Hand-over note after the customer visit

The customer is a consumer brand that sells floor care and has it made under contract. It wants a triangular robot vacuum cleaner, because buyers complain that round ones leave dirt in the corners. Volume is 60,000 a year.

**What it must do**
- Sweep right into a square room corner, with nose and flank against the walls.
- Run under furniture that stands 105 mm clear. In plan at most 370 mm each way, bristles aside. At most 3.8 kg.
- Run 1.6 hours on a charge from 14.4 V, at a mean draw of 30 W. Suction 1 kPa. Travel at 0.25 m/s or more.
- Cross door sills of 18 mm.
- Hold at least 0.18 litre in the dust space.
- Map the room, notice glass doors, stop at stairs, and feel a knock of 10 N from ahead or from either side.
- The owner empties the bin and cleans the main brush without tools. A repair shop changes the battery with a screwdriver.

**Where it works**
Dry rooms, hard floor and carpet, with hair and pet fluff. It will be tested to IEC 60335-2-2.

**What it must fit**
The brand's dock exists already. It gives 16.8 V and 1.2 A through two sprung contacts, 60 mm apart, that press up under the nose and meet anything 9 to 14 mm above the floor. Its magnetic sensor lies 41 mm right of the middle and 14 mm nearer the robot's tail than the contacts.

**Money and maker**
The brand aims at 170 euros ex works. The maker is a contract moulder of household appliances. Assembly is by hand with electric screwdrivers. The line wants no more than six kinds of screw, and it has no equipment to weld plastics.

The designer's answer:

**What a room corner asks of the body**

A round body 330 mm across leaves 68 mm between its edge and a square corner. I use a Reuleaux triangle with one broad side leading and a lobe at each front corner. It measures 330 by 329 mm. With nose and flank on the walls, the room's corner is 62 mm from the side brush's axis and only 34 mm from the lobe. The long tufts sweep a radius of 71 mm, so they reach it.

The price is turning room. About the middle of the wheel axle the lobes reach 205 mm, against 164 mm of half width, so the robot must back off before it turns beside a wall.

**Finding its way under 105 mm**

A spinning range finder would be the simplest mapper, but a 20 mm turret on a lid at 87 mm makes 107 mm. A camera under the lid looks at the ceiling instead, and wheel travel carries the map on under beds. The highest point is the beacon receiver's knob, at 91 mm.

A laser range finder looks ahead, and an infrared sensor looks out at each front corner. Glass can fool light, so one ultrasonic transmitter and two receivers share the front. Five floor sensors watch for stairs, three ahead of the wheels and two behind.

**A short way for the dust**

From front to rear come main brush, bin, fan and battery. A bin in the tail would need over 100 mm more duct for hair to clog. The bin stands between two foam seals, one at the duct and one at the fan, so it lifts straight out.

The fan lies on its side. Its unit is 58.5 mm long in its case, and floor and deck are 62.5 mm apart. Upright, it would leave a 4 mm gap round a 30 mm inlet: 377 mm² for air that needs 707. At 17,500 rpm the impeller's rim runs at 1,833 rad/s × 23 mm = 42 m/s. Density times speed squared is 2.1 kPa, and I expect about half of that as suction.

**Keeping grip on a sill**

With the front roller on an 18 mm sill and the rear caster on the floor, fixed wheels would hang 9 mm in the air. Each wheel therefore sits on a 52 mm arm that drops 25 mm.

At the 3.8 kg limit the robot weighs 37 N, and I want two thirds of that on the tyres. The left spring, 0.8 mm wire stretched by 44 mm, pulls 17 N at 36.5 mm above the pivot: 17 × 36.5 / 52 = 12 N at the tyre. The right one gives 11 N, and the modules' own weight brings the pair to about 25 N. Long, soft springs keep about 85% of their pull over the 9 mm that the sill takes, though only 60% at full drop.

The wheel lies ahead of its pivot, so forward pull unloads it. At a friction of 0.5 the pair pushes with 9 to 10 N. I estimate that the 31° ramp under the nose needs 9 N. That margin is thin, and it is gone once the arms have dropped by 9 mm.

**Motors and gears**

Brushless motors throughout would each need a three-phase driver. At 170 euros only the fan gets one, and the other five motors are brushed.

- Wheels: 60:1 turns the motor's 5,600 rpm into 93. I rate the wheels at 83 rpm, or 0.3 m/s on 70 mm tyres. If carpet drags with 15% of the weight, each wheel needs 0.1 N m at the 3.8 kg limit; the drive is rated at 0.12 and peaks at 0.5. At the peak the last gear carries 0.5 / 0.018 = 28 N, or 28 / (6.1 × 0.8 × 0.3) = 19 MPa at its teeth. Half the robot's weight on one tyre puts 18.6 × 31.5 / 19.5 = 30 N on the outer axle bush, and the gear adds up to 19 N: 49 N, or 0.8 MPa.
- Main brush: 8:1 gives 1,200 rpm. A bristle drag of 2 N at 18 mm needs 0.036 N m, against 0.05 rated.
- Side brushes: 16:1 gives 200 rpm. A drag of 0.2 N at the tips needs 0.014 N m, against 0.02 rated.

Acetal gears mesh with PA6 ones, so no gear runs on its own material. One cluster gear serves in five places and one pinion in four, which saves moulds.

**A shell that feels a knock**

A bumper bar at the front would miss the flanks, which swing outward in every turn. So ring, band and skirt form one shell that floats on six posts. It moves 3 mm astern and swings 0.6° to each side. Two springs push it forward and two centre it. The nose switches work after about 2 mm, when the front springs push back with 2 × 0.31 × 5.95 = 3.7 N. Friction may bring that to 6 to 8 N. Each flank has a switch of its own.

**Moulded pieces**

At 60,000 a year every structural plastic piece is injection moulded, with 0.6 to 1° of draft on most walls. Base and upper cover are flame-rated PC-ABS, 3 mm thick, since between them they hold battery and boards. The wheel drives' cases are PBT with 30% glass, which stays stiff beside a warm motor. The shell, the battery frame and the case round the fan are flame-rated PC-ABS too, and the lid is PC. The slanted ultrasonic ports in the band are drilled in a jig, which saves two slides.

Without welding, pieces are screwed, snapped, pressed or glued, and the tyres are moulded onto their wheels. Thread-forming 2.9 mm screws in three lengths and two machine screws for the motors make five kinds.

**Power and leads**

Eight 18650 cells give 14.4 V × 3.6 Ah = 52 Wh. All motors at their limits draw 7.7 A, behind a 10 A fuse. The main board lies over the nose and the vision board under the lid. Most leads that pass the bin run in slotted ribs beside it, out of the dusty air. The wheel motors' leads have slack at the pivots. All the shell's leads share one plug, so ring and band lift off together once the skirt is unscrewed.

Motors, fan, pack, sensors, switches, bushes and pins are bought.

**Building and opening it**

Gearboxes, fan and boards are built as units. Brush and fan units go into the base from above, wheel drives from below. Springs, boards, bin and upper cover follow. Ring and band are lowered over them, and the skirt is screwed on from beneath. Brushes and battery come last.

The owner lifts the lid and takes out the bin. Two finger latches free the brush cover. Two screws hold the battery frame.

**Check against the brief**

- Corner: met, with 9 mm to spare.
- Size: met, at 91 mm high and 330 by 329 mm.
- Mass: met, at 3.3 kg.
- Supply: met, at 14.4 V. Running time: 52 Wh / 30 W = 1.7 h, but the fan takes 20 W of that mean with 40% carpet. Carpet alone takes at least 34 W, for 1.5 h at most. To be tested.
- Suction: missed on hard floor, to be tested on carpet. Half of 2.1 kPa is 1.05, where 16,500 rpm would give 0.95 and fall just short. As 17,500 rpm takes 24 W, the controller slows the fan to 15,500 rpm and 17 W on hard floor, where the main brush draws less. Suction is then only about 0.8 kPa, but full speed there too would raise the mean to 30 - 20 + 24 = 34 W and cut the running time to 1.5 h. So the pack must grow to at least 34 × 1.6 = 54 Wh. Eight cells of 2 Ah would hold 58 Wh, and the fan could then keep its full speed on both floors, if the customer accepts a mean draw of 34 W instead of 30.
- Speed: met, at 0.3 m/s.
- Sill: missed. The ramp and skirt clear 18 mm, but the side brushes' soft arms must bend over it. The push is the weakest point of the design. With the arms down it falls short, so the tyres need a compound that grips better than 0.5. How much better, for the ramp and for the tyres' own climb over the edge, has to be worked out and tried on a sill, and it may wear sooner.
- Dust space: missed. The bin has about 0.21 litre, but only 0.13 lies below the inlet's lower edge. I expect it to choke before it holds 0.18, so the bin must hold about 0.18 / 0.13 = 1.4 times as much below that edge. Widening alone would take all of the 137 mm between the wheel houses, so it must grow in length too, and the leads beside it and the fan behind it must move. Where they go has to be worked out.
- Mapping, glass and stairs: to be tested.
- Knock of 10 N: to be tested with friction. A push on the tail is not sensed.
- Bin and brush without tools, battery with a screwdriver: met.
- Hair and pet fluff: to be tested, for what winds into the bushes or clogs the duct.
- Dock: met. The contact faces are 60 mm apart and 11 mm above the floor, and the magnet is in its place.
- IEC 60335-2-2: to be tested. The battery frame, the case round the fan and its driver, and the shell round the main board are flame-rated like the base, at a higher price, since plain ABS burns on once lit.
- Screws: met, with five kinds. Nothing is welded.
- 170 euros: not costed. Brushed motors and shared gears serve it, but pieces, moulds and assembly have to be priced before release.

The model that follows has neither the larger bin nor the better tyres nor the larger pack yet, and I hold back its release for all three.

design.py (build123d, millimetres) builds the pieces and their assembly, and ends with product, the parts list, where each made piece names the folder of its shop programs. Its other words: bodies: what moves as one, the first standing still; joins: how the copies of a body hold; joints: a tree, each at 0 in the pose drawn; stops: copies that meet at the end of a range; couples: gears, screws, belts and cables; followers: pushed along until they touch; rolls: how it runs on the floor; springs: their two ends; cables: drawn only; order: each copy with the way it comes from, and how far; show: about six seconds of the product at work; along: threaded on before the wire is fixed; limbs: a latch, tab or flap that bends as part of its piece; yearly: how many are made in a year; spec: the ratings, loads, sizes and flows of such a product; drives: what moves each axis. Part 1 of 4:

FILE: design.py
"""Triangular robot vacuum cleaner. x forward, y left, z up; the origin is on the floor under the middle of the triangle."""
import math
from functools import cache, partial

from build123d import *


# ---- Mouldings and screws
WALL, DRAFT, FINE = 2.5, 1.0, 0.6  # wall; usual draft; draft of ribs, bosses and deep walls
BODY_WALL = 3  # base, upper cover and ring
PRESS, GRIP, SLIP = 0.08, 0.02, 0.1  # a moulded seat is so much smaller than a bush, smaller than a knurled pin or shaft, larger than a captive pin
BOSS, PILOT, CLEAR = 6.4, 2.3, 3.2  # boss, pilot hole and clearance hole for ST 2.9 screws
SLOT = 0.3  # a locating hole is so much longer each way where two mouldings may shrink apart

# ---- Plan: a Reuleaux triangle with round corners. An "inset" is measured in from this line.
SIDE_R, CORNER_R, CORNER_AT = 261, 82, 94
LOBE, LOBE_R, LOBE_BLEND = (99, 119), 36.5, 8

# ---- Bumper shell: skirt, band and ring
SKIRT_Z, BAND_Z, SEAM_Z, FLANGE_Z = 23, 36, 65, 63
FLARE, JUT = 0.9, 4  # at its foot the band stands outside the plan all round, and its front juts further forward
LOBE_EDGE_Z, LOBE_SLOPE = 42.5, 20
RING_EDGE, RING_MID, RING_CREST = (0.2, 70.2), (17, 79.3), (36.3, 85.8)  # (inset, z) on the ring's face
RING_LIP_Z = 82.5
TONGUE, TONGUE_H = (1.3, 2.35), 1.8  # under the band: its two depths and its height; it takes a knock on the skirt
BUMP, SWING = 3, 0.6  # the shell's travel astern, and its swing in degrees to either side about the rear posts
OBLIQUE, NICHE_OBLIQUE = 2 / 3, 0.6  # the share of both at once that the windows allow, so that an oblique knock works a switch; and the share that the niches are relieved for
POSTS = [(x, s * y) for x, y in ((123, 70), (46, 146), (-145, 43)) for s in (1, -1)]
POST_D, POST_TOP, NECK_D, NICHE_Z = 11.5, 60.2, 6, 60.9
SHELL_SCREW_INSET, RANGER_EARS = 8.5, 10  # the range sensors' screws stand so many degrees to each side of the window
PUSHER_X, PUSHER_Y, SIDE_PUSHER, PUSHER_Z, PUSHER_HALF = 136, 50, (16, 150), 41.4, 4.4  # ribs that meet the bumper's springs and switches
FRONT_WINDOW = dict(sill=45, sill_half=31, half=43, top_half=38, inset=10.5)
LOW_WINDOW_HALF, LOW_WINDOW_Z = 12.5, 26
SIDE_WINDOW, SIDE_WINDOW_Z, SIDE_WINDOW_ANGLE = (18, 19, 3.5), 51, 67
SONAR_D, SONAR_Z, SONAR_ANGLE, CENTRE_SONAR_Z = 10, 53.5, 24.6, 52
KNOB_X, KNOB_D, KNOB_SEAT, HEIGHT = 126, 12.4, 75, 91
KNOB_COLLAR, RING_BEVEL = (15, 82.2), 1.8  # the knob's plinth on the ring's slope: diameter and top
SONAR_SEAT, SONAR_DEPTH, SONAR_L = -WALL - 0.1, 3.6, 7
LASER_X, LASER_TOP, LASER_SEAT, LASER_SCREWS = 135.5, 69, 67, [(133.5, 19), (133.5, -19)]

# ---- Upper cover, channel trim and lid
DECK_Z, TRIM_Z, LID_RIM_Z, LID_Z = 80, 82, 82.9, 87
DECK_EDGE, DECK_SHOULDER = (23, 76), 31
TRIM_INSETS = (34.3, 56)
LID_INSET, LID_SHIFT = 48, 3.5
LID_WALL = 3
BEZEL_X, BEZEL_D, BEZEL_BORE, BEZEL_SEAT = -38, 49, 43, 85.4
LENS_X, LENS_D = -49, 16
BUTTON_X, BUTTON_D, BUTTON_TOP, BUTTON_TRAVEL = -86, 27.4, 85.4, 1
BUTTON_LEAD = 1  # chamfer under the lid's hole
VENT_ANGLES, VENT_INSETS, VENT_FLOOR, VENT_SLOTS = (92.6, 113), (38.5, 58), 77, 8
GRIP_HALF, GRIP_X, GRIP_FLOOR = 29, -108, 73  # finger recess at the rear corner
HINGE, HINGE_PIN, HINGE_HALF, HINGE_FLOOR = (98, 81.4), 2.5, 31, 74.2
HINGE_SCREWS, HINGE_PEGS, HINGE_PEG = [(90.5, 27), (90.5, -27)], [(95.5, 28), (95.5, -28)], 3
LID_OPEN, HINGE_EYE, HINGE_LUG, HINGE_PITCH, HINGE_PIN_L = 95, 4.5, 3, 8.1, 45  # five lugs of the lid lie between six eyes of the bar
LID_FIN, LID_FIN_HALF = (-60, 30), 3  # centres the lid before it reaches the button
LID_MAGNETS, MAGNET_GAP = [(-98, 21), (-98, -21)], 0.7  # two pairs 4 x 3 that hold the lid shut
LAMPS = [(-83, 72), (-83, -72), (110, 0)]  # they shine through the channel trim
LIGHT_PIPE, LIGHT_PIPE_HEAD = (3, 30), (4, 1)  # over the front lamp; its head is shut in under the trim

# ---- Base
FLOOR_Z, FLOOR_TOP, RIM_Z, FLANK_Z, FLANK_X, BASE_INSET = 11.5, 14.5, 34, 59.5, -3, 5.2
CHIN_INSET, CHIN_SLOPE, CHIN_HALF = 20, 31, 20  # the ramp under the nose that lifts it over a 20 mm sill: its foot, its angle, and half its arc
EDGE_BLEND = ((103, 0.3), (93.5, 4.3))  # along each flank: angle and bevel at its two ends
WELL_Z = 50  # top of the bin well
CLIP_X, CLIP_Y, CLIP_Z, CLIP_W = (-13, 2), 62, (49, 61), 4.6  # slotted ribs that hold the harnesses beside the bin well
FLOOR_RIBS, SIDE_RIBS = [(17, 38, 84), (-54, -12, 55.5), (-88, -44, 11)], (-50, -34, -18, -2)  # from x, to x, y; and the x of those between wheel house and wall
BOSS_Z = 22.5  # top of the bosses that take screws from below
PILLARS, PILLAR_Z = [(x, s * y) for x, y in ((100, 64), (-41, 45), (-143, 22)) for s in (1, -1)], 70
FLOOR_SENSORS = [(130.5, 0, 0, 2.5), (50, 124, 90, 0), (50, -124, 90, 0), (-99, 89, 180, 0), (-99, -89, 0, 0)]  # x, y, turn, and how far it is raised
FLOOR_SENSOR_EAR = 12.5
DOCK_SENSOR, DOCK_SENSOR_EAR = (137, 0, 27.5), (133, -13)
DOCK_SENSOR_HALF, DOCK_CHEEK_X = 8, (136.5, 138.8)  # a left and a right cheek aim it ahead; the right one begins beyond its ear
TERMINAL_X, TERMINAL_Y, TERMINAL_W, TERMINAL_TAB, TERMINAL_T, TERMINAL_SCREW_X = (104, 126), 30, 12, 4.8, 0.5, 109
DOCK_MAGNET = (104, -41)
CASTER_X, CASTER_D, CASTER_W, FORK_EARS, FORK_Z = -152, 20, 14, [(-8, 14.5), (-8, -14.5)], 21.5
SKID_X, SKID_Z = (10.5, 19.3), 4  # runners on the fork lead a sill on to the caster
SWIVEL_X, TRAIL, ROLLER_D, ROLLER_W, ROLLER_PIN = 113, 4.5, 14, 8, 2.5  # the swivelling roller under the nose
SWIVEL_WELL, SWIVEL_SEAT, STEM_D, STEM_L, KEEL_X = 22, 20.6, 3, 18, 14.2
RUNNER_X, RUNNER_Y, RUNNER_Z = 124.8, 10.5, 9.5  # two runners carry the chin's ramp on to the swivel fork's keel
POWER_SWITCH, POWER_PANEL_Z, POWER_CUTOUT, POWER_TABS, ROCK = (37.5, -106), 18, (19.2, 13), 7, 22  # the main switch, sunk in the underside
BUMPER_SPRING = dict(wire=0.5, outer=6, active_coils=12, free_length=26, fitted_length=22, ends="closed")
SIDE_SPRING = dict(BUMPER_SPRING, wire=0.6)  # its 2.8 N of preload centre the shell against its friction
BUMPER_SPRING_Z, SIDE_SWITCH_Z, SIDE_SWITCH_EAR, SIDE_SWITCH_GAP = 41, 44.2, 10.5, 0.2
KEEPER_Z, KEEPER_HALF, KEEPER_RIB_Y = PUSHER_Z - 0.6, 3.5, (1.6, 3.8)  # under each pusher: one lip at the nose, two ribs on a flank
BATTERY_X, BATTERY_SIZE, BATTERY_ROOF, BATTERY_SCREW = -109.3, (37.4, 136, 37.4), 52, (-119, 76)  # 8 cells 18650, 4S2P
BATTERY_KEY = (7, 2, 3)  # a rib in the bay and a groove in one end of the pack, so that it goes in one way only: offset, width and depth
BATTERY_SOCKET_Y, BATTERY_SOCKET_H, BATTERY_SOCKET_EAR, BLADE_DEPTH = -46, 6, 13, 4  # the pack slides onto its blades

# ---- Gears as (teeth, module, profile shift)
PINION, WHEEL_48, OUT_PINION, AXLE_GEAR, BRUSH_GEAR = (12, 0.6, 0.3), (48, 0.6, -0.3), (12, 0.8, 0.3), (45, 0.8, -0.3), (24, 0.6, 0.3)
BACKLASH, GEAR_PIN, GEAR_BORE = 0.12, 2.5, 2.65
STAGE = (PINION[0] + WHEEL_48[0]) * PINION[1] / 2
WHEEL_W, CLUSTER_L = 3.5, 8.3  # face of the first cluster's wheel, and its whole length
GEAR_ROOM, CASE_WALL = 15.7, 2
AXLE_BUSH, BRUSH_BUSH = (10, 14, 6), (8, 12, 6)  # sintered bushes
BUSH_LIP = 1  # the ring that each bush is pressed against

# ---- Drive modules
# In a module x runs from the pivot to the axle, y up, and z is the distance from the robot's middle.
PIVOT, ARM, DROP = (-72, 35), 52, 29  # DROP in degrees
TYRE_D, RIM_D, TYRE_Y, TREAD_BLOCKS = 70, 62, (99, 117), 20
RIM_RIB = (3, 1.2)  # round the rim's middle, inside the tyre: width and height
CASE_Y, LEVELS, AXLE_END, AXLE_HEX = (72, 93), (77, 81, 85.6), 110, 8
DRIVE_GEAR_ANGLE = 21
DRIVE_EARS = [(ARM, -22.7), (-1.5, 16.2), (ARM + 19.5, 11.6)]  # their bosses clear the teeth by 0.9
MOTOR_370 = dict(d=24.4, length=30.8, boss=6.4, shaft=2, out=9, holes=17)
JOURNAL_D, JOURNAL_Y, PIVOT_PIN, PIVOT_PIN_L, PIVOT_SEAT = 28.6, (69, 71.4), 4, 12, (98.2, 102)
HOOK, HOOK_EYE, PRONG, PEG, PEG_D = (-1, 36.5), 3, 3.2, (-4, 32.3), 5  # the spring is hooked through the arm's eye and round a prong of the base
HOUSE_X, HOUSE_Z, MOTOR_BAY_Y, MOTOR_BAY_Z = (-87.5, 15), 60, 33.5, 50.5
LEFT_SPRING = dict(wire=0.8, outer=7.5, active_coils=35, free_length=46, fitted_length=90, ends="hooks")  # stiffer, on the brush motor's side; wound open, with no initial tension
RIGHT_SPRING = dict(LEFT_SPRING, active_coils=37, free_length=48)
WHEEL_COVER_SCREWS = [(PIVOT[0], 27), (PIVOT[0] + 22.5, 62), (PIVOT[0], 109)]
SWITCH_PINS, SWITCH_LEG, SWITCH_TRAVEL = (-5.08, 0, 5.08), 10.5, 2.4
SWITCH_SIZE, SWITCH_OUT, SWITCH_PRESS, SWITCH_HOLES, DROP_SWITCH_Y = (6.5, 12.8, 5.8), 2.8, 1.8, 6.5, 88.5  # pressed 1.2 past where it switches, and 0.6 short of its end

# ---- Main brush
# In its gearbox x runs rearward from the brush, y up, and z is the distance from the robot's middle.
BRUSH, BRUSH_HALF, CORE_D, VEE, BRUSH_SQUARE = (68, 17), 82, 18, 3.3, 6
BLADE_R, BRISTLE_R = 16.5, 18.2  # the blades clear a hard floor, the bristles bend 1.2 to 1.5 on it
TUNNEL_R, TUNNEL_HALF, TUNNEL_WALL, INLET = 20, 90, 2.2, (50, 86, 88)
DUCT_X, DUCT_HALF, MOUTH_HALF, MOUTH_Z, DUST_EYE = 45.1, 28, 23, (48, 63), (56, 52)
HOUSING_SCREWS = [(x, s * y) for x, y in ((43.5, 76), (92.5, 36)) for s in (1, -1)]
BRUSH_CASE_Y, BRUSH_LEVELS, BRUSH_MOTOR_AT, IDLER_ANGLE = (92.5, 107), (97.5, 101.5), (2, 39), 48
BRUSH_EARS = [(-13.5, 23), (34.5, 22), (14, 52)]  # their bosses clear the teeth by 1.1
MOTOR_385 = dict(d=27.7, length=37.8, boss=10, shaft=2.3, out=9, holes=16)
END_BLOCK, END_BLOCK_Y = 10, (-84.5, -97)
COVER_X, CATCH_Y, CATCH_Z, LIP_HALF, INLET_RIM = (38.5, 97.5), 18, 24, 85, 4
LATCH_Y, LATCH_HALF, LATCH_SPAN, LATCH_TAB_Z = 62, 5, 4.9, 7  # two hairpin latches with finger tabs at the cover's rear edge

# ---- Side brushes. In their gearbox x runs from the brush to the motor.
SIDE_BRUSH, SIDE_BRUSH_TURN = (106, 124), (73, 0)
SHORT_ARM, LONG_ARM = ((5.4, -21), -103), ((16.6, -20), -89)  # the right brush's arms: tip and heading
TUFT_D, TUFT_Z, SHORT_TUFT, LONG_TUFT = 2.5, 6.6, (39, 10.5), (49, 6.5)  # tufts: length and half spread
TUFT_DIP = 15  # straight, the tufts would reach 3.5 and 6 below the floor
TUFT_HOLE, TUFT_DEPTH = 2.6, 5
RECESS_Z, SIDE_CASE_Z, SIDE_CASE_H, SIDE_CASE_TURN, SIDE_EARS = 17, 19.5, 13.6, 264, [(9, 16.6), (9, -16.6)]
HUB_Z = (7, 9.5, 14)
MOTOR_500 = dict(d=32, length=19.5, boss=6.2, shaft=2, out=8.5, holes=17)

# ---- Bin and fan
BIN_X, BIN_HALF, BIN_Z, BIN_WALL, BIN_OUTLET, BIN_LIFT = (-15.3, 43.3), 50, 70, 2, 36, 120
BIN_HINGE_Y, BIN_KNUCKLES, BIN_LID_OPEN, HANDLE_X = 54, (-8, 36), 252, 14
FILTER_X, FILTER_DEPTH, FILTER_LEAN = -12.45, 10, 0.55  # it leans on its guides, which have this draft
FAN_X, FAN_Z, IMPELLER_R, FAN_CUP, FAN_CAN = -17, 42.5, 23, 56.5, 36
SCROLL_AT, SCROLL_R, SCROLL_DEPTH = (1.5, 2.6), 28.2, 17  # off the fan's axis, so that it widens toward the discharge
FAN_GAP, FAN_VENTS = 1.8, 6  # cooling air passes along the motor's can, and out by slots in the cup's floor
FAN_EARS, FAN_FEET, FOOT_Z = [(24, 25), (24, -20), (-21, -20)], [(-44, 25), (-44, -25)], 22.5
GASKET_T = 3

# ---- Boards
BOARD_T = 1.6
MAIN_BOARD, MAIN_BOARD_Z, MAIN_HOLES = (81, 131, 57), 46, [(x, s * y) for x, y in ((97, 52), (124, 38)) for s in (1, -1)]
VISION_BOARD, VISION_BOARD_Z, VISION_HOLES = (-110, -80.5, 77), 66, [(-97, s * y) for y in (16, 64) for s in (1, -1)]
BOARD_RIB_X, BUTTON_RIB_X = 93, -88.3  # ribs that bear the boards where plugs go in and the button presses
BUTTON_SWITCH_H, PLUNGER_D, PLUNGER_IN = 3.5, 3.4, 2.5  # the start button is a key cap, so far over its switch's plunger
SOCKET_X, SOCKET_Y = 85, 54.2  # the main board's rear row and side rows
SOCKETS = {  # on the main board: x, y, turn
    "battery": (96, -40.5, -90),
    **{name: (SOCKET_X, y, 90) for name, y in (("right wheel", -24), ("link", -8.5), ("dust", 3), ("fan", 15.5), ("left wheel", 32), ("brush", 46))},
    **{f"{side} {name}": (x, s * y, 90 - s * 90) for side, s in (("left", 1), ("right", -1)) for name, x, y in (("floor", 87.4, SOCKET_Y), ("knock", 109, SOCKET_Y), ("side", 105, 46.5))},
    "shell": (122, 0, 90), "nose": (123, -25.5, 90), "charge": (123, 29, 90),
}
VISION_SOCKETS = {"link": (-83.8, -58, 90), "caster": (-106.7, -38, -90), "left floor": (-96, 73.7, 180), "right floor": (-96, -73.7, 0)}

ADD, CUT, KEEP, ASIDE = Mode.ADD, Mode.SUBTRACT, Mode.INTERSECT, Mode.PRIVATE


# ======== Sketch and feature helpers. An outline is a function that gives its sketch, grown by so many mm.
def way(angle):
    return Vector(math.cos(math.radians(angle)), math.sin(math.radians(angle)))


def heading(v):
    return math.degrees(math.atan2(v.Y, v.X))


def slope(angle):
    return math.tan(math.radians(angle))


def apex(a, ra, b, rb):
    """The point ra from a and rb from b, to the left of a -> b."""
    a, b = Vector(*a), Vector(*b)
    d = (b - a).length
    p = a + way(heading(b - a) + math.degrees(math.acos((ra * ra + d * d - rb * rb) / (2 * ra * d)))) * ra
    return p.X, p.Y


def arc(centre, r, a0, a1):
    return Edge.make_three_point_arc(*(centre + way(a) * r for a in (a0, (a0 + a1) / 2, a1)))


def hull_sketch(circles, grow=0):
    if len(circles) == 1:
        x, y, r = circles[0]
        return Face(Wire.make_circle(r + grow, Plane((x, y, 0))))
    outer = [max(circles, key=lambda c: c[0] * math.cos(t) + c[1] * math.sin(t) + c[2]) for t in (math.radians(k + 0.3) for k in range(360))]
    ring = [(Vector(*c[:2]), c[2] + grow) for k, c in enumerate(outer) if c != outer[k - 1]]
    pairs = list(zip(ring, ring[1:] + ring[:1]))
    normals = [heading(q - p) - math.degrees(math.acos((r - s) / (q - p).length)) for (p, r), (q, s) in pairs]
    edges = []
    for k, ((p, r), (q, s)) in enumerate(pairs):
        edges += [arc(p, r, normals[k - 1], normals[k - 1] + (normals[k] - normals[k - 1]) % 360), Edge.make_line(p + way(normals[k]) * r, q + way(normals[k]) * s)]
    return Face(Wire(edges))


def hull(*circles):
    """A band drawn taut round circles (x, y, r)."""
    return partial(hull_sketch, circles)


def disc(at, d):
    return hull((*at, d / 2))


def discs(places, d):
    return [disc(at, d) for at in places]


def slot(at, d, angle):
    return hull(*((*tuple(Vector(*at) + way(angle) * s * SLOT)[:2], d / 2) for s in (1, -1)))


def radial_slots(places, d):
    """They point at the robot's middle, and so centre one piece on another."""
    return [slot(at, d, heading(Vector(*at))) for at in places]


def rect(x0, x1, y0, y1, r=0.6):
    (x0, x1), (y0, y1) = sorted((x0, x1)), sorted((y0, y1))
    return hull(*((x, y, r) for x in (x0 + r, x1 - r) for y in (y0 + r, y1 - r)))


def grown(outline, by):
    return [grown(o, by) for o in outline] if isinstance(outline, list) else lambda grow=0: outline(grow + by)


def spans(circles):
    """A closed chain of tangent circles (centre, radius; negative if hollow): each with the angles between which it is used."""
    normals = [heading((q - p) / (r - s)) for (p, r), (q, s) in zip(circles, circles[1:] + circles[:1])]
    return [(p, r, normals[k - 1], normals[k - 1] + (normals[k] - normals[k - 1]) % math.copysign(360, r)) for k, (p, r) in enumerate(circles)]


def chain(circles, inset, shift=0):
    return lambda grow=0: Face(Wire([arc(p + Vector(shift, 0), r - inset + grow, a0, a1) for p, r, a0, a1 in spans(circles)]))


def pad(outlines, z0, z1, draft=FINE, mode=ADD, on=Plane.XY):
    """Extrudes outlines from z0 to z1, narrowing by the draft."""
    solids = []
    for outline in outlines if isinstance(outlines, list) else [outlines]:
        foot, head = on.offset(z0) * outline(0), on.offset(z1) * outline(-abs(z1 - z0) * slope(draft))
        solids.append(Solid.make_loft([foot.outer_wire(), head.outer_wire()], ruled=True) if draft else Solid.extrude(foot, on.z_dir * (z1 - z0)))
    if mode != ASIDE:
        add(solids, mode=mode)
    return solids


def pocket(outlines, z0, z1, draft=FINE, on=Plane.XY):
    return pad(outlines, z0, z1, draft, CUT, on)


def tiers(rows, mode=ADD):
    """Lofts straight from each (outline, z) to the next."""
    solid = Solid.make_loft([(Plane.XY.offset(z) * outline()).outer_wire() for outline, z in rows], ruled=True)
    if mode != ASIDE:
        add(solid, mode=mode)
    return solid


def polygon(points):
    return Face(Wire.make_polygon(points))


def turned(points, mode=ADD, at=(0, 0)):
    """Revolves a profile of (radius, z) about an upright axis."""
    revolve(polygon([(at[0] + r, at[1], z) for r, z in points]), Axis((*at, 0), (0, 0, 1)), mode=mode)


def prism(points, y0, y1, mode=ADD):
    """Extrudes a side view of (x, z) from y0 to y1."""
    return extrude(polygon([(x, y0, z) for x, z in points]), y1 - y0, dir=(0, 1, 0), mode=mode)


# ======== The plan of the body
SIDE_AT = (math.sqrt(4 * (SIDE_R - CORNER_R) ** 2 - 3 * CORNER_AT**2) - CORNER_AT) / 2  # the sides' centres lie this far beyond the middle
PLAN = [(way(a) * -SIDE_AT, SIDE_R) if a % 120 == 0 else (way(a) * CORNER_AT, CORNER_R) for a in range(0, 360, 60)]
NOSE, TAIL = SIDE_R - SIDE_AT, -CORNER_AT - CORNER_R


def jutting(jut):
    """The plan's circles with the front and its two corners moved forward."""
    ahead, rear = Vector(jut, 0), PLAN[3][0]
    corner = PLAN[1][0] + ahead
    flank = Vector(*apex((corner.X, corner.Y), SIDE_R - CORNER_R, (rear.X, rear.Y), SIDE_R - CORNER_R))
    return [(PLAN[0][0] + ahead, SIDE_R), (corner, CORNER_R), (flank, SIDE_R), PLAN[3], (Vector(flank.X, -flank.Y), SIDE_R), (Vector(corner.X, -corner.Y), CORNER_R)]


def with_lobes(circles):
    (front, _), (corner, _), lobe_r = circles[0], circles[1], LOBE_R - FLARE
    ahead = apex(LOBE, lobe_r + LOBE_BLEND, (front.X, front.Y), SIDE_R + LOBE_BLEND)
    behind = apex((corner.X, corner.Y), CORNER_R + LOBE_BLEND, LOBE, lobe_r + LOBE_BLEND)
    left = [(Vector(*ahead), -LOBE_BLEND), (Vector(*LOBE), lobe_r), (Vector(*behind), -LOBE_BLEND)]
    return [circles[0], *left, *circles[1:], *((Vector(p.X, -p.Y), r) for p, r in reversed(left))]


plan, lobed = partial(chain, PLAN), partial(chain, with_lobes(PLAN))


def fall(z):
    """0 at the band's seam, 1 at its foot."""
    return (SEAM_Z - z) / (SEAM_Z - BAND_Z)


def band_line(z, depth=0):
    return chain(jutting(JUT * fall(z)), depth - FLARE * fall(z))


def skirt_line(z, depth=0, lobes=True):
    return chain(with_lobes(jutting(JUT)) if lobes else jutting(JUT), depth - FLARE + (BAND_Z - z) * slope(DRAFT))


def on_plan(k, angle, inset):
    """The point on the k-th arc of the plan that looks out at this angle."""
    p = PLAN[k][0] + way(angle) * (PLAN[k][1] - inset)
    return p.X, p.Y


def port(k, angle, z):
    """A plane on the band's outer face: z looks out, y up."""
    lean = math.atan((FLARE + JUT * way(angle).X) / (SEAM_Z - BAND_Z))
    x, y = on_plan(k, angle, -FLARE * fall(z))
    return Plane((x + JUT * fall(z), y, z), x_dir=way(angle + 90), z_dir=way(angle) * math.cos(lean) + Vector(0, 0, math.sin(lean)))


SONAR_PORTS = [port(0, s * SONAR_ANGLE, SONAR_Z) for s in (1, -1)]
CENTRE_PORT = port(0, 0, CENTRE_SONAR_Z)
WINDOW_PORT = port(1, SIDE_WINDOW_ANGLE, SIDE_WINDOW_Z)
RANGER_SCREWS = [on_plan(k, s * (SIDE_WINDOW_ANGLE + a), SHELL_SCREW_INSET) for k, s in ((1, 1), (5, -1)) for a in (-RANGER_EARS, RANGER_EARS)]
SHELL_SCREWS = RANGER_SCREWS + [on_plan(k, a, SHELL_SCREW_INSET) for k, a in ((2, 122), (4, -122))]


def swept(section):
    """Revolves a section, drawn as (-inset, z), along each arc of the plan."""
    sectors = [Solid.revolve(Plane(p + way(a0) * r, x_dir=way(a0), z_dir=way(a0 - 90)) * section, a1 - a0, Axis(p, (0, 0, 1))) for p, r, a0, a1 in spans(PLAN)]
    return sectors[0].fuse(*sectors[1:]).clean()


# ======== Bumper shell
def ring_section(solid=False):
    edge, mid, crest = (Vector(-d, z) for d, z in (RING_EDGE, RING_MID, RING_CREST))
    face = Edge.make_three_point_arc(edge, mid, crest)
    foot, lip = Vector(0, SEAM_Z), Vector(crest.X - 0.1, RING_LIP_Z)
    under = [Vector(crest.X + 5, RING_LIP_Z), mid + Vector(-0.9, -BODY_WALL), edge + Vector(-WALL, -1.5), Vector(-WALL, SEAM_Z)]
    back = Wire.make_polygon([crest, lip, (lip.X, SEAM_Z), foot, edge], close=False).edges() if solid else [
        *Wire.make_polygon([crest, lip, under[0]], close=False).edges(), Edge.make_three_point_arc(*under[:3]), *Wire.make_polygon([*under[2:], foot, edge], close=False).edges()]
    section = Face(Wire([face, *back]))
    corner = lambda at: [v for v in section.vertices() if (Vector(v) - at).length < 0.01]
    section = section.fillet_2d(1.5, corner(edge))
    return section.chamfer_2d(RING_BEVEL, RING_BEVEL, corner(crest))


@cache
def ring_body(solid=False):
    return swept(ring_section(solid))


def window_cap(grow=0):
    """The plan of the front window where it reaches over the ring."""
    w, r = FRONT_WINDOW, 4
    inner = SIDE_R - w["inset"] + r
    corner = (-SIDE_AT + math.sqrt(inner**2 - (w["top_half"] - r + 1) ** 2), w["top_half"] - r + 1)
    seam = (-SIDE_AT + math.sqrt(SIDE_R**2 - w["half"] ** 2), w["half"] - r)
    sides = hull_sketch([(x, s * y, r) for x, y in (corner, (seam[0] - 1, seam[1]), (NOSE + 8, seam[1] + 1)) for s in (1, -1)], grow)
    return (sides - plan(w["inset"])(-grow)).face()


def window_face(grow=0):
    """The front window where it reaches down into the band, seen from ahead."""
    w, r = FRONT_WINDOW, 3
    return hull_sketch([(s * y, z, r) for y, z in ((w["sill_half"] - 2, w["sill"] + r), (w["half"] - r, SEAM_Z - 1), (w["half"] - r + 0.2, SEAM_Z + 4)) for s in (1, -1)], grow)


def band_wall(outer, inner, z0=BAND_Z, z1=SEAM_Z):
    """What lies between two depths under the band's outer face."""
    a, b = (tiers([(band_line(z, depth), z) for z in (z0, z1)], ASIDE) for depth in (outer, inner))
    return a - b


def make_silver_ring():
    with BuildPart() as ring:
        add(ring_body())
        with BuildPart(mode=ASIDE) as bosses:
            pad(discs(POSTS, NECK_D), POST_TOP - 0.6, LID_Z, -FINE)  # necks that float in the base's windows
            pad(discs(SHELL_SCREWS, NECK_D), SEAM_Z, LID_Z, -FINE)
            pad(discs(LASER_SCREWS, NECK_D), LASER_SEAT, LID_Z, -FINE)
            pad(disc((KNOB_X, 0), KNOB_D + 3.2), KNOB_SEAT, LID_Z, -FINE)
            add(Pos(0, 0, -1) * ring_body(True) + pad(plan(1), 50, SEAM_Z - 1, 0, ASIDE), mode=KEEP)
        add(bosses.part)
        pad(disc((KNOB_X, 0), KNOB_COLLAR[0]), KNOB_SEAT + 2, KNOB_COLLAR[1], 2)
        pocket(discs(POSTS, PILOT), POST_TOP - 0.6, RING_MID[1] - 4)
        pocket(discs(SHELL_SCREWS, PILOT), SEAM_Z, SEAM_Z + 8.2)
        pocket(discs(LASER_SCREWS, PILOT), LASER_SEAT, LASER_SEAT + 8.2)
        pocket(disc((KNOB_X, 0), KNOB_D + 0.2), KNOB_SEAT, HEIGHT, -FINE)
        extrude(Plane.XY.offset(SEAM_Z) * window_cap(), HEIGHT, dir=(0, 0, 1), mode=CUT)
    return ring.part


def lobe(side, depth):
    r, top = LOBE_R - depth, LOBE_EDGE_Z - depth
    foot = BAND_Z - 6
    section = polygon([(0, foot), (r + 6 * slope(3), foot), (r - (top - BAND_Z) * slope(3), top), (8, top + (r - 8) * slope(LOBE_SLOPE)), (0, top + (r - 8) * slope(LOBE_SLOPE))])
    section = section.fillet_2d(4.5 - depth, [v for v in section.vertices() if abs(v.Y - top) < 0.01])
    return Solid.revolve(Plane((LOBE[0], side * LOBE[1], 0), x_dir=way(-side * 130), z_dir=way(-side * 130 - 90)) * section, 360, Axis((LOBE[0], side * LOBE[1], 0), (0, 0, 1)))


def side_window(side, grow=0):
    """A side window's outline, carried through the band along y, the way that its slide draws."""
    w, h, r = SIDE_WINDOW
    at, half = WINDOW_PORT.origin, w * way(SIDE_WINDOW_ANGLE).Y / 2
    return pad(grown(rect(at.X - half, at.X + half, at.Z - h / 2, at.Z + h / 2, r), grow), -side * (at.Y - 12), -side * (at.Y + 8), 0, ASIDE, Plane.XZ)[0]


def band_notches():
    """The front window's notch, and the gap in the flange behind it."""
    half = FRONT_WINDOW["half"] + 2.5
    return pad(window_face, NOSE - 9, NOSE + 8, 0, ASIDE, Plane.YZ), (pad(rect(NOSE - 30, NOSE + 8, -half, half), FLANGE_Z - 1, SEAM_Z + 1, 0, ASIDE)[0] & band_wall(WALL, 30, BAND_Z, SEAM_Z + 1))


def sonar_port(at):
    pocket(disc((0, 0), SONAR_D + 0.2), -5, 0, 0, at)
    pocket(disc((0, 0), SONAR_D + 3.1), 0.5, -1.1, 45, at)


# Where a spring meets the shell, x looking out: at the nose, left and right, and on the flanks
PUSHERS = [Pos(PUSHER_X, s * PUSHER_Y) for s in (1, -1)] + [Pos(SIDE_PUSHER[0], s * SIDE_PUSHER[1]) * Rot(0, 0, s * 90) for s in (1, -1)]


def placed(at, outline):
    return lambda grow=0: at * outline(grow)


def lead_in(at, z):
    """Bevels the foot of a rib whose face looks toward -x."""
    add(at * prism([(-0.8, z), (0.6, z), (-0.8, z + 1.4)], -PUSHER_HALF - 1, PUSHER_HALF + 1, ASIDE), mode=CUT)


def make_white_band(drilled=True):
    with BuildPart() as band:
        tiers([(band_line(z, depth), z) for z, depth in ((BAND_Z - 6, 0), (SEAM_Z - 0.4, 0), (SEAM_Z, 0.4))])
        add([lobe(s, 0) for s in (1, -1)])
        skin = tiers([(band_line(z), z) for z in (BAND_Z - 8, SEAM_Z + 2)], ASIDE).shell()
        fillet([e for e in band.edges() if BAND_Z - 5.9 < (e @ 0.5).Z < SEAM_Z - 5 and e.geom_type not in (GeomType.LINE, GeomType.CIRCLE) and skin.distance_to(e @ 0.5) < 0.01], LOBE_BLEND - 2)
        split(bisect_by=Plane.XY.offset(BAND_Z))
        add([tiers([(band_line(z, WALL), z) for z in (BAND_Z - 1, FLANGE_Z)], ASIDE), *(lobe(s, WALL) for s in (1, -1))], mode=CUT)
        with BuildPart(mode=ASIDE) as opening:  # the flange has an ear at each post
            pad(plan(SHELL_SCREW_INSET + 4), FLANGE_Z, SEAM_Z, 0)
            pocket([hull(*lug) for lug in skirt_lugs(-0.4)], FLANGE_Z, SEAM_Z, 0)
        add(opening.part, mode=CUT)
        pocket(radial_slots(POSTS, NECK_D + 0.3) + discs(SHELL_SCREWS, CLEAR), FLANGE_Z, SEAM_Z, 0)
        notch, gap = band_notches()
        add([*notch, gap], mode=CUT)
        wall = band_wall(WALL / 2, 30)
        for at in PUSHERS:
            face = Pos(BUMP / 4 * (at in PUSHERS[2:]), 0) * at  # those on the flanks slide past as the shell goes astern
            pad(placed(face, rect(0, 1.3, -PUSHER_HALF, PUSHER_HALF, 0.4)), PUSHER_Z, FLANGE_Z, -FINE)
            add(pad(placed(at, rect(0.7, 20, -0.65, 0.65, 0.4)), PUSHER_Z, FLANGE_Z, -FINE, ASIDE)[0] & wall)
            lead_in(face, PUSHER_Z)
        foot = FLANK_Z - 8  # the springs rest the shell against the base's tail by this rib
        stop = TAIL + BASE_INSET + (foot - RIM_Z) * slope(FINE) - 0.03
        pad(rect(TAIL + 1, stop, -0.7, 0.7, 0.3), foot, FLANGE_Z, -FINE)
        prism([(stop + 0.5, foot), (stop - 1.5, foot), (stop + 0.5, foot + 4)], -2, 2, CUT)
        with BuildPart(mode=ASIDE) as tongue:
            pad(skirt_line(BAND_Z, TONGUE[0]), BAND_Z, BAND_Z - TONGUE_H, 3)
            pocket(skirt_line(BAND_Z, TONGUE[1]), BAND_Z, BAND_Z - TONGUE_H, -3)
            pocket(rect(NOSE - 8, NOSE + 8, -LOW_WINDOW_HALF - 3, LOW_WINDOW_HALF + 3), BAND_Z, BAND_Z - TONGUE_H, -3)
        add(tongue.part)
        add([side_window(s) & band_wall(-2, WALL + 0.5) for s in (1, -1)], mode=CUT)
        for at in SONAR_PORTS if drilled else []:
            sonar_port(at)
    return band.part


def low_window_outline():
    return hull(*((s * y, z, 1) for y, z in ((LOW_WINDOW_HALF - 1, LOW_WINDOW_Z + 1), (LOW_WINDOW_HALF - 0.7, BAND_Z + 3)) for s in (1, -1)))


def skirt_lugs(grow=0):
    """Each post's foot, from its place out to the skirt."""
    lugs = []
    for at in POSTS:
        p = Vector(*at)
        centre = min(spans(PLAN), key=lambda c: (c[1] - (p - c[0]).length) if (heading(p - c[0]) - c[2]) % 360 < c[3] - c[2] else SIDE_R)[0]
        q = p + (p - centre).normalized() * 22
        lugs.append([(p.X, p.Y, POST_D / 2 + grow), (q.X, q.Y, POST_D / 2 + grow)])
    return lugs


def make_dark_skirt():
    with BuildPart() as skirt:
        tiers([(skirt_line(z), z) for z in (SKIRT_Z, BAND_Z)])
        fillet(skirt.faces().sort_by(Axis.Z)[0].edges(), 1)
        with BuildPart(mode=ASIDE) as room:
            tiers([(skirt_line(z, WALL), z) for z in (SKIRT_Z, BAND_Z)])
            pocket([hull(*lug) for lug in skirt_lugs(0.1)], SKIRT_Z, SKIRT_Z + 3, DRAFT)
        add(room.part, mode=CUT)
        with BuildPart(mode=ASIDE) as rebate:  # for the band's tongue
            pad(skirt_line(BAND_Z, TONGUE[0] - 0.15), BAND_Z, BAND_Z - TONGUE_H - 0.3, 3)
            pocket(rect(NOSE - 8, NOSE + 8, -LOW_WINDOW_HALF - 2.5, LOW_WINDOW_HALF + 2.5), BAND_Z, BAND_Z - TONGUE_H - 0.3, -3)
        add(rebate.part, mode=CUT)
        pad(discs(POSTS, POST_D), SKIRT_Z + 3, POST_TOP)
        pocket(discs(POSTS, POST_D - 3.6), SKIRT_Z, POST_TOP - 2.6)
        pocket(discs(POSTS, CLEAR), POST_TOP - 3, POST_TOP, 0)
        pocket(radial_slots(POSTS, NECK_D + 0.2), POST_TOP, POST_TOP - 0.6, 0)
        pocket(low_window_outline(), NOSE - 4, NOSE + 8, 0, Plane.YZ)
    return skirt.part


def make_front_window(drilled=True):
    with BuildPart() as window:
        add(pad(grown(window_face, -0.1), NOSE - 12, NOSE + 8, 0, ASIDE, Plane.YZ)[0] & band_wall(0, WALL))
        add(Solid.extrude(Plane.XY.offset(SEAM_Z) * window_cap(-0.1), (0, 0, 20)) & ring_body())
        half = FRONT_WINDOW["sill_half"] + 3
        add(pad(rect(-half, half, FRONT_WINDOW["sill"] - 2.5, FLANGE_Z - 3, 2), NOSE - 12, NOSE + 8, 0, ASIDE, Plane.YZ)[0] & band_wall(WALL, WALL + 1.2))  # glued lap
        add(pad(disc((0, CENTRE_SONAR_Z - 0.6), SONAR_D + 4.4), NOSE - 12, NOSE + 8, 0, ASIDE, Plane.YZ)[0] & band_wall(WALL, WALL + 2), mode=CUT)
        if drilled:
            sonar_port(CENTRE_PORT)
    return window.part


def skirt_wall(outer, inner):
    a, b = (tiers([(skirt_line(z, depth, False), z) for z in (SKIRT_Z, BAND_Z)], ASIDE) for depth in (outer, inner))
    return a - b


def make_low_window():
    with BuildPart() as window:
        add(pad(grown(low_window_outline(), -0.1), NOSE - 6, NOSE + 8, 0, ASIDE, Plane.YZ)[0] & skirt_wall(0, WALL))
        add(pad(grown(low_window_outline(), 2), NOSE - 6, NOSE + 8, 0, ASIDE, Plane.YZ)[0] & skirt_wall(WALL, WALL + 1.1))  # glued lap
    return window.part


def make_left_window():
    with BuildPart() as window:
        add(side_window(1, -0.1) & band_wall(0, WALL))
        add(side_window(1, 1.2) & band_wall(WALL, WALL + 1.2))  # glued lap
    return window.part


def make_right_window():
    return mirror(make_left_window(), Plane.XZ)


def make_sonar_holder():
    r, end = SONAR_D / 2, 1 - SONAR_DEPTH - SONAR_L
    with BuildPart() as holder:
        turned([(r - 0.9, -0.9), (r, -0.9), (r, SONAR_SEAT), (r + 1.6, SONAR_SEAT), (r + 1.5, end), (r + 0.4, end), (r + 0.06, end + 0.4), (r, -SONAR_DEPTH), (r - 1.1, -SONAR_DEPTH)])
    return holder.part


def make_receiver_knob():
    r = KNOB_D / 2
    with BuildPart() as knob:
        turned([(2.6, KNOB_SEAT - 1.5), (r + 1.4, KNOB_SEAT - 1.5), (r + 1.4, KNOB_SEAT), (r, KNOB_SEAT), (r - 0.17, HEIGHT), (r - 1.6, HEIGHT), (0, HEIGHT - 2.6), (0, HEIGHT - 5), (2.46, HEIGHT - 5)])  # the cone in its top mirrors the beacon's light down
        fillet(knob.edges().group_by(Axis.Z)[-1].filter_by(GeomType.CIRCLE).sort_by(SortBy.RADIUS)[-1], 0.8)
    return knob.part


# ======== Upper cover, trim and lid
def sector(k, angles, insets, r):
    """A curved slot along the k-th arc of the plan."""
    def sketch(grow=0):
        centre, radius = PLAN[k]
        a0, a1 = (a + s * math.degrees(grow / radius) for a, s in zip(sorted(angles), (-1, 1)))
        far, near = radius - insets[0] + grow, radius - insets[1] - grow
        face = Face(Wire([arc(centre, far, a0, a1), Edge.make_line(centre + way(a1) * far, centre + way(a1) * near), arc(centre, near, a1, a0), Edge.make_line(centre + way(a0) * near, centre + way(a0) * far)]))
        return face.fillet_2d(r + grow, face.vertices())
    return sketch


def vent_scoops(narrow=0):
    return [sector(k, [s * a for a in VENT_ANGLES], (VENT_INSETS[0] + narrow, VENT_INSETS[1] - narrow), 1.5) for k, s in ((2, 1), (4, -1))]


def finger_recess(grow=0):
    face = (plan(VENT_INSETS[0] - 1)(grow) & rect(-NOSE - 40, GRIP_X, -GRIP_HALF, GRIP_HALF, 3)(grow)).face()
    return face.fillet_2d(3 + grow, face.vertices().sort_by(Axis.X)[:2])


def hinge_well():  # room for the lid's front edge as it swings down
    return hull(*((x, s * y, 3) for x, y in ((HINGE[0] + 5.2, 12), (HINGE[0] + 3.8, 54), (HINGE[0] - 1, 54), (HINGE[0] - 9.5, HINGE_HALF)) for s in (1, -1)))


def make_channel_trim():  # smoked, translucent
    with BuildPart() as trim:
        pad(plan(TRIM_INSETS[0]), DECK_Z, TRIM_Z, DRAFT)
        pocket([plan(TRIM_INSETS[1]), finger_recess, hinge_well(), *vent_scoops()], DECK_Z, TRIM_Z, 0)
    return trim.part


def lid_outline(inset=0):
    return plan(LID_INSET + inset, LID_SHIFT)


def lid_lugs():
    x, z = HINGE
    return hull((x, z, 2.8), (x - 3, LID_Z - 3.8, 2.8), (x + 0.3, LID_Z - 3.8, 2.8))


LUGS, EYES = [k * HINGE_PITCH for k in range(-2, 3)], [(k + 0.5) * HINGE_PITCH for k in range(-3, 3)]
LID_RESTS = [on_plan(k, a, LID_INSET + 4) for k, a in ((2, 135), (4, -135), (1, 65), (5, -65))]


def make_lid():
    under = LID_Z - LID_WALL
    with BuildPart() as lid:
        pad(lid_outline(), LID_RIM_Z, LID_Z, 3)
        fillet(lid.faces().sort_by(Axis.Z)[-1].edges(), 1.8)
        pocket(lid_outline(1.7), LID_RIM_Z, under, 3)
        pad(discs([(x + LID_SHIFT, y) for x, y in LID_RESTS], 2.4), under, TRIM_Z, 3)  # feet that rest on the trim
        pad([rect(-20, 70, s * 68, s * 69.3, 0.4) for s in (1, -1)] + [rect(56, 57.3, -69, 69, 0.4)], under, LID_RIM_Z, DRAFT)  # ribs
        pad(disc((BEZEL_X, 0), BEZEL_D + 3), under, BEZEL_SEAT - 2.1, 3)
        pad(discs(LID_MAGNETS, 6.8), under, DECK_Z + MAGNET_GAP, DRAFT)
        pocket(discs(LID_MAGNETS, 4.2), DECK_Z + MAGNET_GAP, DECK_Z + MAGNET_GAP + 3, 0)
        for y in LUGS:
            pad(lid_lugs(), y - HINGE_LUG / 2, y + HINGE_LUG / 2, 0, ADD, Plane.XZ)
        x, y = LID_FIN
        tiers([(rect(x - t, x + t, y - half, y + half, 0.4), z) for t, half, z in ((0.9, LID_FIN_HALF + 0.1, under), (0.8, LID_FIN_HALF, DECK_Z - 0.6), (0.7, 1, DECK_Z - BODY_WALL))])
        pocket(disc(HINGE, HINGE_PIN - GRIP), -25, 25, 0, Plane.XZ)
        pocket(disc((BEZEL_X, 0), BEZEL_D + 0.3), LID_Z, BEZEL_SEAT, 0)
        pocket(disc((LENS_X, 0), LENS_D - 1.8), LID_Z, LID_RIM_Z, 0)
        r = BUTTON_D / 2 + 0.4
        turned([(0, under), (r + BUTTON_LEAD, under), (r, under + BUTTON_LEAD), (r, LID_Z - 1.1), (r + 2.6, LID_Z), (0, LID_Z)], CUT, (BUTTON_X, 0))
    return lid.part


def make_camera_bezel():
    with BuildPart() as bezel:
        turned([(BEZEL_BORE / 2, 0), (BEZEL_D / 2, 0), (BEZEL_D / 2, 1.3), (BEZEL_D / 2 - 0.9, 1.9), (BEZEL_BORE / 2 + 0.5, 1.9), (BEZEL_BORE / 2, 1.4)])
    return bezel.part


def make_camera_cap():
    with BuildPart() as cap:
        pad(disc((0, 0), BEZEL_BORE - 0.5), 0, 1.4, 0)
        pocket(disc((LENS_X - BEZEL_X, 0), LENS_D + 0.2), 0, 1.4, 0)
    return cap.part


def make_camera_window():
    with BuildPart() as window:
        pad(disc((0, 0), LENS_D - 0.1), 0, 1.2, 0)
        chamfer(window.edges().sort_by(Axis.Z)[0], 0.2)
    return window.part


def vent_slots():
    """Two rows of exhaust slots in each scoop."""
    step = (VENT_ANGLES[1] - VENT_ANGLES[0] - 2) / VENT_SLOTS
    return [hull(*((*on_plan(k, s * (VENT_ANGLES[0] + 1 + step * (n + f)), inset), 2) for f in (0.33, 0.67))) for k, s in ((2, 1), (4, -1)) for inset in (46.5, 53) for n in range(VENT_SLOTS)]

def make_upper_cover():
    under, rim = DECK_Z - BODY_WALL, DECK_EDGE[1] - BODY_WALL
    with BuildPart() as cover:
        tiers([(plan(DECK_EDGE[0]), rim), (plan(DECK_EDGE[0] + 0.1), DECK_EDGE[1]), (plan(DECK_SHOULDER), DECK_Z)])
        tiers([(plan(DECK_EDGE[0] + 1.8), rim), (plan(DECK_SHOULDER + 0.6), under)], CUT)
        pad(grown(vent_scoops(), 2), under, VENT_FLOOR - 2, 20)
        pad(grown(finger_recess, 2), under, GRIP_FLOOR - 2, 12)
        pad(grown(hinge_well(), 2), under, HINGE_FLOOR - BODY_WALL, DRAFT)
        pad(discs(LID_MAGNETS, 6.8), under, under - 1.5, DRAFT)
        pocket(discs(LID_MAGNETS, 4.2), DECK_Z, DECK_Z - 3, 0)
        keepers = [rect(DROP_SWITCH_X + 2, DROP_SWITCH_X + 4, s * (DROP_SWITCH_Y - 5), s * (DROP_SWITCH_Y + 5)) for s in (1, -1)]
        pad(keepers, under, HOUSE_Z + BODY_WALL + SWITCH_SIZE[2] + 0.2, DRAFT)  # they hold the drop switches down on their pegs
        pad(discs(PILLARS, BOSS), under + 0.2, PILLAR_Z)
        pad([rect(-72, 84, s * 64, s * 65.3, 0.4) for s in (1, -1)] + [rect(x, x + 1.3, -65, 65, 0.4) for x in (48, 66, -68)], under, under - 2.5, DRAFT)  # ribs
        pocket(vent_scoops(), DECK_Z, VENT_FLOOR, 20)
        pocket(vent_slots(), VENT_FLOOR, VENT_FLOOR - 2, 0)
        pocket(finger_recess, DECK_Z, GRIP_FLOOR, 12)
        pocket(hinge_well(), DECK_Z, HINGE_FLOOR, DRAFT)
        pocket([*discs(HINGE_SCREWS, CLEAR), disc(HINGE_PEGS[0], HINGE_PEG + SLIP), slot(HINGE_PEGS[1], HINGE_PEG + SLIP, 90)], HINGE_FLOOR, HINGE_FLOOR - BODY_WALL, 0)
        pocket(discs(PILLARS, PILOT), PILLAR_Z, PILLAR_Z + 7.8)
        bin_mouth = rect(BIN_X[0] - 1.5, BIN_X[1] + 1.5, -BIN_HALF - 6, BIN_HALF + 11, 4)
        pocket([bin_mouth, disc((BUTTON_X, 0), BUTTON_D + 0.8), disc((LENS_X, 0), LENS_D), *discs(LAMPS[:2], 3.5), disc(LAMPS[2], LIGHT_PIPE[0] + SLIP)], DECK_Z, under, 0)
        pocket(rect(LID_FIN[0] - 1.6, LID_FIN[0] + 1.6, LID_FIN[1] - LID_FIN_HALF - 0.2, LID_FIN[1] + LID_FIN_HALF + 0.2), DECK_Z, under, 0)
        pocket(disc(LAMPS[2], LIGHT_PIPE_HEAD[0] + 0.2), DECK_Z, DECK_Z - LIGHT_PIPE_HEAD[1] - 0.15, 0)
        pocket(rect(KNOB_X - 11.5, NOSE, -25, 25, 3), DECK_Z, rim, 0)  # room for the beacon receiver, and for a finger on the shell's plug
    return cover.part


LID_STOP = HINGE[0] + Vector(NOSE - LID_INSET + LID_SHIFT - HINGE[0], LID_RIM_Z - HINGE[1]).rotate(Axis.Z, -LID_OPEN).X  # where the lid's front edge comes to
HINGE_PLATE_Z = HINGE_FLOOR + 2.4


def eye_lanes(x0, top):
    return pad([rect(x0, HINGE[0] + 6, y - HINGE_EYE / 2, y + HINGE_EYE / 2, 0.1) for y in EYES], HINGE_PLATE_Z, top, FINE, ASIDE)


def make_hinge_bar():
    x, z = HINGE
    with BuildPart() as bar:
        pad(rect(x - 11, LID_STOP, -HINGE_HALF, HINGE_HALF), HINGE_FLOOR, HINGE_PLATE_Z, 0)  # the open lid stands against its front
        pad(discs(HINGE_SCREWS, NECK_D), HINGE_PLATE_Z, LID_Z - LID_WALL - 0.6)
        pad(discs(HINGE_PEGS, HINGE_PEG), HINGE_FLOOR, HINGE_FLOOR - 2.5, 0)  # they square it to the cover
        web = hull((x - 1.3, z, 2.4), (x - 9, HINGE_FLOOR + 1.5, 1), (LID_STOP - 1, HINGE_FLOOR + 1.2, 1), (LID_STOP - 1, HINGE_PLATE_Z, 1))
        add([side & lane for side in pad([web, disc(HINGE, 4.8)], -HINGE_HALF, HINGE_HALF, 0, ASIDE, Plane.XZ) for lane in eye_lanes(x - 12, LID_Z)])
        pocket(disc(HINGE, GEAR_BORE), -HINGE_HALF, HINGE_HALF, 0, Plane.XZ)
        pocket(discs(HINGE_SCREWS, PILOT), HINGE_FLOOR, LID_Z - LID_WALL)
    return bar.part


STEM_Z = VISION_BOARD_Z + BOARD_T + BUTTON_SWITCH_H + BUTTON_TRAVEL


def make_start_button():
    r, stop, socket = BUTTON_D / 2, DECK_Z - BODY_WALL, (PLUNGER_D - GRIP) / 2
    with BuildPart() as button:
        turned([(0, BUTTON_TOP), (r - 0.1, BUTTON_TOP), (r, stop), (r + 1.8, stop), (r + 1.8, stop - 1.5), (r - 1.5, stop - 1.5), (r - 1.7, BUTTON_TOP - 2), (2.75, BUTTON_TOP - 2), (2.62, STEM_Z),
                (socket + 0.15, STEM_Z), (socket, STEM_Z + 0.4), (socket, STEM_Z + PLUNGER_IN), (1.45, STEM_Z + PLUNGER_IN), (1.35, BUTTON_TOP - 2.5), (0, BUTTON_TOP - 2.5)])
        fillet(button.edges().sort_by(Axis.Z)[-1], 0.5)
    return button.part


# ======== Gears
def centres(a, b):
    return (a[0] + b[0]) * a[1] / 2


def toothed(teeth, module, shift):
    """An involute outline at 20 degrees, with a tooth on +x."""
    pitch, pressure = teeth * module / 2, math.radians(20)
    base, tip, root = pitch * math.cos(pressure), pitch + module * (1 + shift), pitch - module * (1.25 - shift)
    involute = lambda r: math.tan(math.acos(base / r)) - math.acos(base / r)
    half = lambda r: math.degrees((module * (math.pi / 2 + 2 * shift * math.tan(pressure)) - BACKLASH / 2) / (2 * pitch) + involute(pitch) - involute(max(r, base)))
    start = max(root, base + 0.01)
    radii = [start + (tip - start) * f for f in (0, 0.2, 0.5, 1)]
    edges, step = [], 360 / teeth
    for a in (k * step for k in range(teeth)):
        edges += [Edge.make_spline([way(a + s * half(r)) * r for r in radii]) for s in (-1, 1)]
        edges += [Edge.make_line(way(a + s * half(start)) * root, way(a + s * half(start)) * start) for s in (-1, 1) if start > root]
        edges += [arc(Vector(), tip, a - half(tip), a + half(tip)), arc(Vector(), root, a + half(start), a + step - half(start))]
    return Face(Wire(edges))


def teeth(gear, z0, z1):
    extrude(Plane.XY.offset(z0) * toothed(*gear), z1 - z0, dir=(0, 0, 1))


def web_recess(inner, outer, z0, z1):
    turned([(inner, z0), (outer, z0), (outer - 0.2, z1), (inner + 0.2, z1)], CUT)


def hexagon(flats):
    return hull(*((*tuple(way(a) * ((flats / 2 - 0.5) / way(30).X))[:2], 0.5) for a in range(0, 360, 60)))


def square(play=0):
    """The drive of a brush."""
    h = BRUSH_SQUARE / 2
    return grown(rect(-h, h, -h, h, 1.4), play / 2)


def meshing(at, gear, other_at, other, other_turn):
    """The turn at which a gear's teeth fall into the gaps of the other's."""
    line = heading(Vector(*at) - Vector(*other_at))
    return line + 180 + 180 / gear[0] - (other_turn - line) * other[0] / gear[0]


def motor_pinion(shaft):
    with BuildPart() as pinion:
        teeth(PINION, 0, WHEEL_W + 0.6)
        pocket(disc((0, 0), shaft - GRIP), 0, WHEEL_W + 0.6, 0)  # pressed on the motor's knurled shaft
    return pinion.part


def make_motor_pinion():
    return motor_pinion(MOTOR_370["shaft"])


def make_brush_pinion():
    return motor_pinion(MOTOR_385["shaft"])


def cluster(pinion, wheel_w, length):
    with BuildPart() as gear:
        teeth(WHEEL_48, 0, wheel_w)
        teeth(pinion, wheel_w, length)
        web_recess(3.6, 11.6, 0, wheel_w - 2)
        pocket(disc((0, 0), GEAR_BORE), 0, length, 0)
    return gear.part


def make_first_cluster():
    return cluster(PINION, WHEEL_W, CLUSTER_L)


def make_second_cluster():
    return cluster(OUT_PINION, 4, CASE_Y[1] - 0.4 - LEVELS[1])


def make_idler_gear():
    with BuildPart() as gear:
        teeth(WHEEL_48, 0, 4.3)
        web_recess(3.6, 11.6, 0, 2.3)
        pocket(disc((0, 0), GEAR_BORE), 0, 4.3, 0)
    return gear.part


def make_axle_gear():
    r, low, top = AXLE_BUSH[0] / 2 - 0.08, CASE_Y[0] + 2, CASE_Y[1] - 1.3
    inner, outer = low + AXLE_BUSH[2] - 0.3, CASE_Y[1] + AXLE_BUSH[2] + 1
    with BuildPart() as gear:
        teeth(AXLE_GEAR, LEVELS[2], top)
        web_recess(6.2, 14.2, LEVELS[2], top - 2.4)
        turned([(0, low), (r - 0.4, low), (r, low + 0.4), (r, inner), (6, inner), (6.2, top - 2.4), (6.2, CASE_Y[1] - 0.2), (r, CASE_Y[1] - 0.2), (r, outer), (0, outer)])
        pad(hexagon(AXLE_HEX), outer, AXLE_END)
        pocket(disc((0, 0), 6.4), low, outer - 2.5)
        pocket(disc((0, 0), PILOT), AXLE_END, outer - 2.5)
    return gear.part


def make_brush_gear():
    r, low, top = BRUSH_BUSH[0] / 2 - 0.08, BRUSH_HALF - 2.5, BRUSH_CASE_Y[1] - 0.4
    seat = BRUSH_CASE_Y[0] + BUSH_LIP + BRUSH_BUSH[2] - 1.8
    with BuildPart() as gear:
        teeth(BRUSH_GEAR, BRUSH_LEVELS[1], top)
        turned([(0, BRUSH_HALF + 2.3), (r - 0.2, BRUSH_HALF + 2.3), (r - 0.08, seat - 6.2), (r, seat), (5, seat), (5.1, BRUSH_LEVELS[1]), (0, BRUSH_LEVELS[1])])
        pad(square(), BRUSH_HALF + 2.3, low, DRAFT)
        pocket(disc((0, 0), 5.2), top, BRUSH_HALF + 4.5)  # runs on the cover's stub
        pocket(disc((0, 0), 2.5), low, BRUSH_HALF + 4.5)
    return gear.part


def make_side_gear():
    r, low, end = BRUSH_BUSH[0] / 2 - 0.08, 2.2, HUB_Z[1] - SIDE_CASE_Z
    neck = HUB_Z[2] + 0.3 - SIDE_CASE_Z
    with BuildPart() as gear:
        teeth(WHEEL_48, low + 0.4, low + 4.4)
        web_recess(5.2, 11.6, low + 0.4, low + 2.4)
        turned([(0, neck), (r - 0.08, neck), (r, low), (5.2, low), (5.2, low + 0.4), (0, low + 0.4)])
        pad(square(), neck, end)
        pocket(disc((0, 0), 5.2), low + 4.4, -1.5)  # runs on the cover's stub
        pocket(disc((0, 0), PILOT), end, -1.5)
    return gear.part


def gear_tub(room, ears, z0, z1, through=True):
    """A gear case: floor, wall, and bosses for the cover's screws; a boss with a through hole takes a mounting screw from its other end."""
    pad([grown(room, CASE_WALL), *discs(ears, BOSS)], z0, z1, 0.75)
    with BuildPart(mode=ASIDE) as inside:
        pad(room, z0 + CASE_WALL, z1, -0.75)
        pocket(discs(ears, BOSS), z0, z1, 0.75)
    add(inside.part, mode=CUT)
    pocket(discs(ears, PILOT + 0.1), z1, z0 if through else z1 - 8.2)
    if not through:
        pocket(discs(ears, PILOT + 0.1), z0, z1 - 9.2)


def gear_lid(room, ears, z0, z, clear=()):
    """The cover of a gear case that reaches from z0 to z, with a spigot that locates it in the wall."""
    pad([grown(room, CASE_WALL - 0.2), *discs(ears, BOSS)], z, z + CASE_WALL, 0)
    mouth = grown(room, (z - z0 - CASE_WALL) * slope(0.75) - 0.12)
    with BuildPart(mode=ASIDE) as spigot:
        pad(mouth, z, z - 1, 5)
        pocket([grown(mouth, -1.2), *discs(ears, BOSS + 0.6), *clear], z, z - 1, -5)
    add(spigot.part)
    pocket(discs(ears, CLEAR), z, z + CASE_WALL, 0)


def bore(at, d, mouth, floor, lead=0.45, angle=20):
    """A straight seat with a lead-in at its mouth."""
    pocket(disc(at, d), mouth, floor, 0)
    pocket(disc(at, d + 2 * lead), mouth, mouth + math.copysign(lead / slope(angle) + 0.1, floor - mouth), angle)


def bush_seat(at, bush, mouth, floor):
    """A seat as deep as its bush, closed by a lip."""
    inside, outside, _ = bush
    bore(at, outside - PRESS, mouth, floor)
    pocket(disc(at, outside - PRESS), floor + math.copysign(2.6, mouth - floor), mouth, -DRAFT)  # it grips in its inner half
    pocket(disc(at, inside + 1), floor, floor + math.copysign(BUSH_LIP, floor - mouth), 0)


def pin_seat(at, face, top, floor):
    """One end of a gear's pin, which is captive between case and cover."""
    pad(disc(at, 5.6), face, top, DRAFT)
    bore(at, GEAR_PIN + SLIP, top, floor, 0.3, 45)


def motor_holes(at, motor, screw, z0, z1):
    x, y = at
    pocket([disc(at, motor["boss"] + 0.15), *discs([(x, y + s * motor["holes"] / 2) for s in (1, -1)], screw + 0.2)], z0, z1, 0)


# ======== Drive module
AXLE = (ARM, 0)
GEAR_1 = tuple(way(DRIVE_GEAR_ANGLE) * STAGE)[:2]
GEAR_2 = apex(AXLE, centres(OUT_PINION, AXLE_GEAR), GEAR_1, STAGE)
DRIVE_ROOM = hull((0, 0, JOURNAL_D / 2 - CASE_WALL + 0.4), (*GEAR_1, GEAR_ROOM), (*GEAR_2, GEAR_ROOM), (*AXLE, 19.5))
WHEEL_X = PIVOT[0] + ARM
PEG_END = Vector(*PEG).rotate(Axis.Z, -DROP) + Vector(*PIVOT)  # where the peg stands when the wheel has dropped
STOP_X = PEG_END.X + PEG_D / 2
SPRING_X, SPRING_Y, SPRING_Z = PIVOT[0] + HOOK[0] + (HOOK_EYE - LEFT_SPRING["wire"]) / 2, CASE_Y[0] + 1.5, PIVOT[1] + HOOK[1]
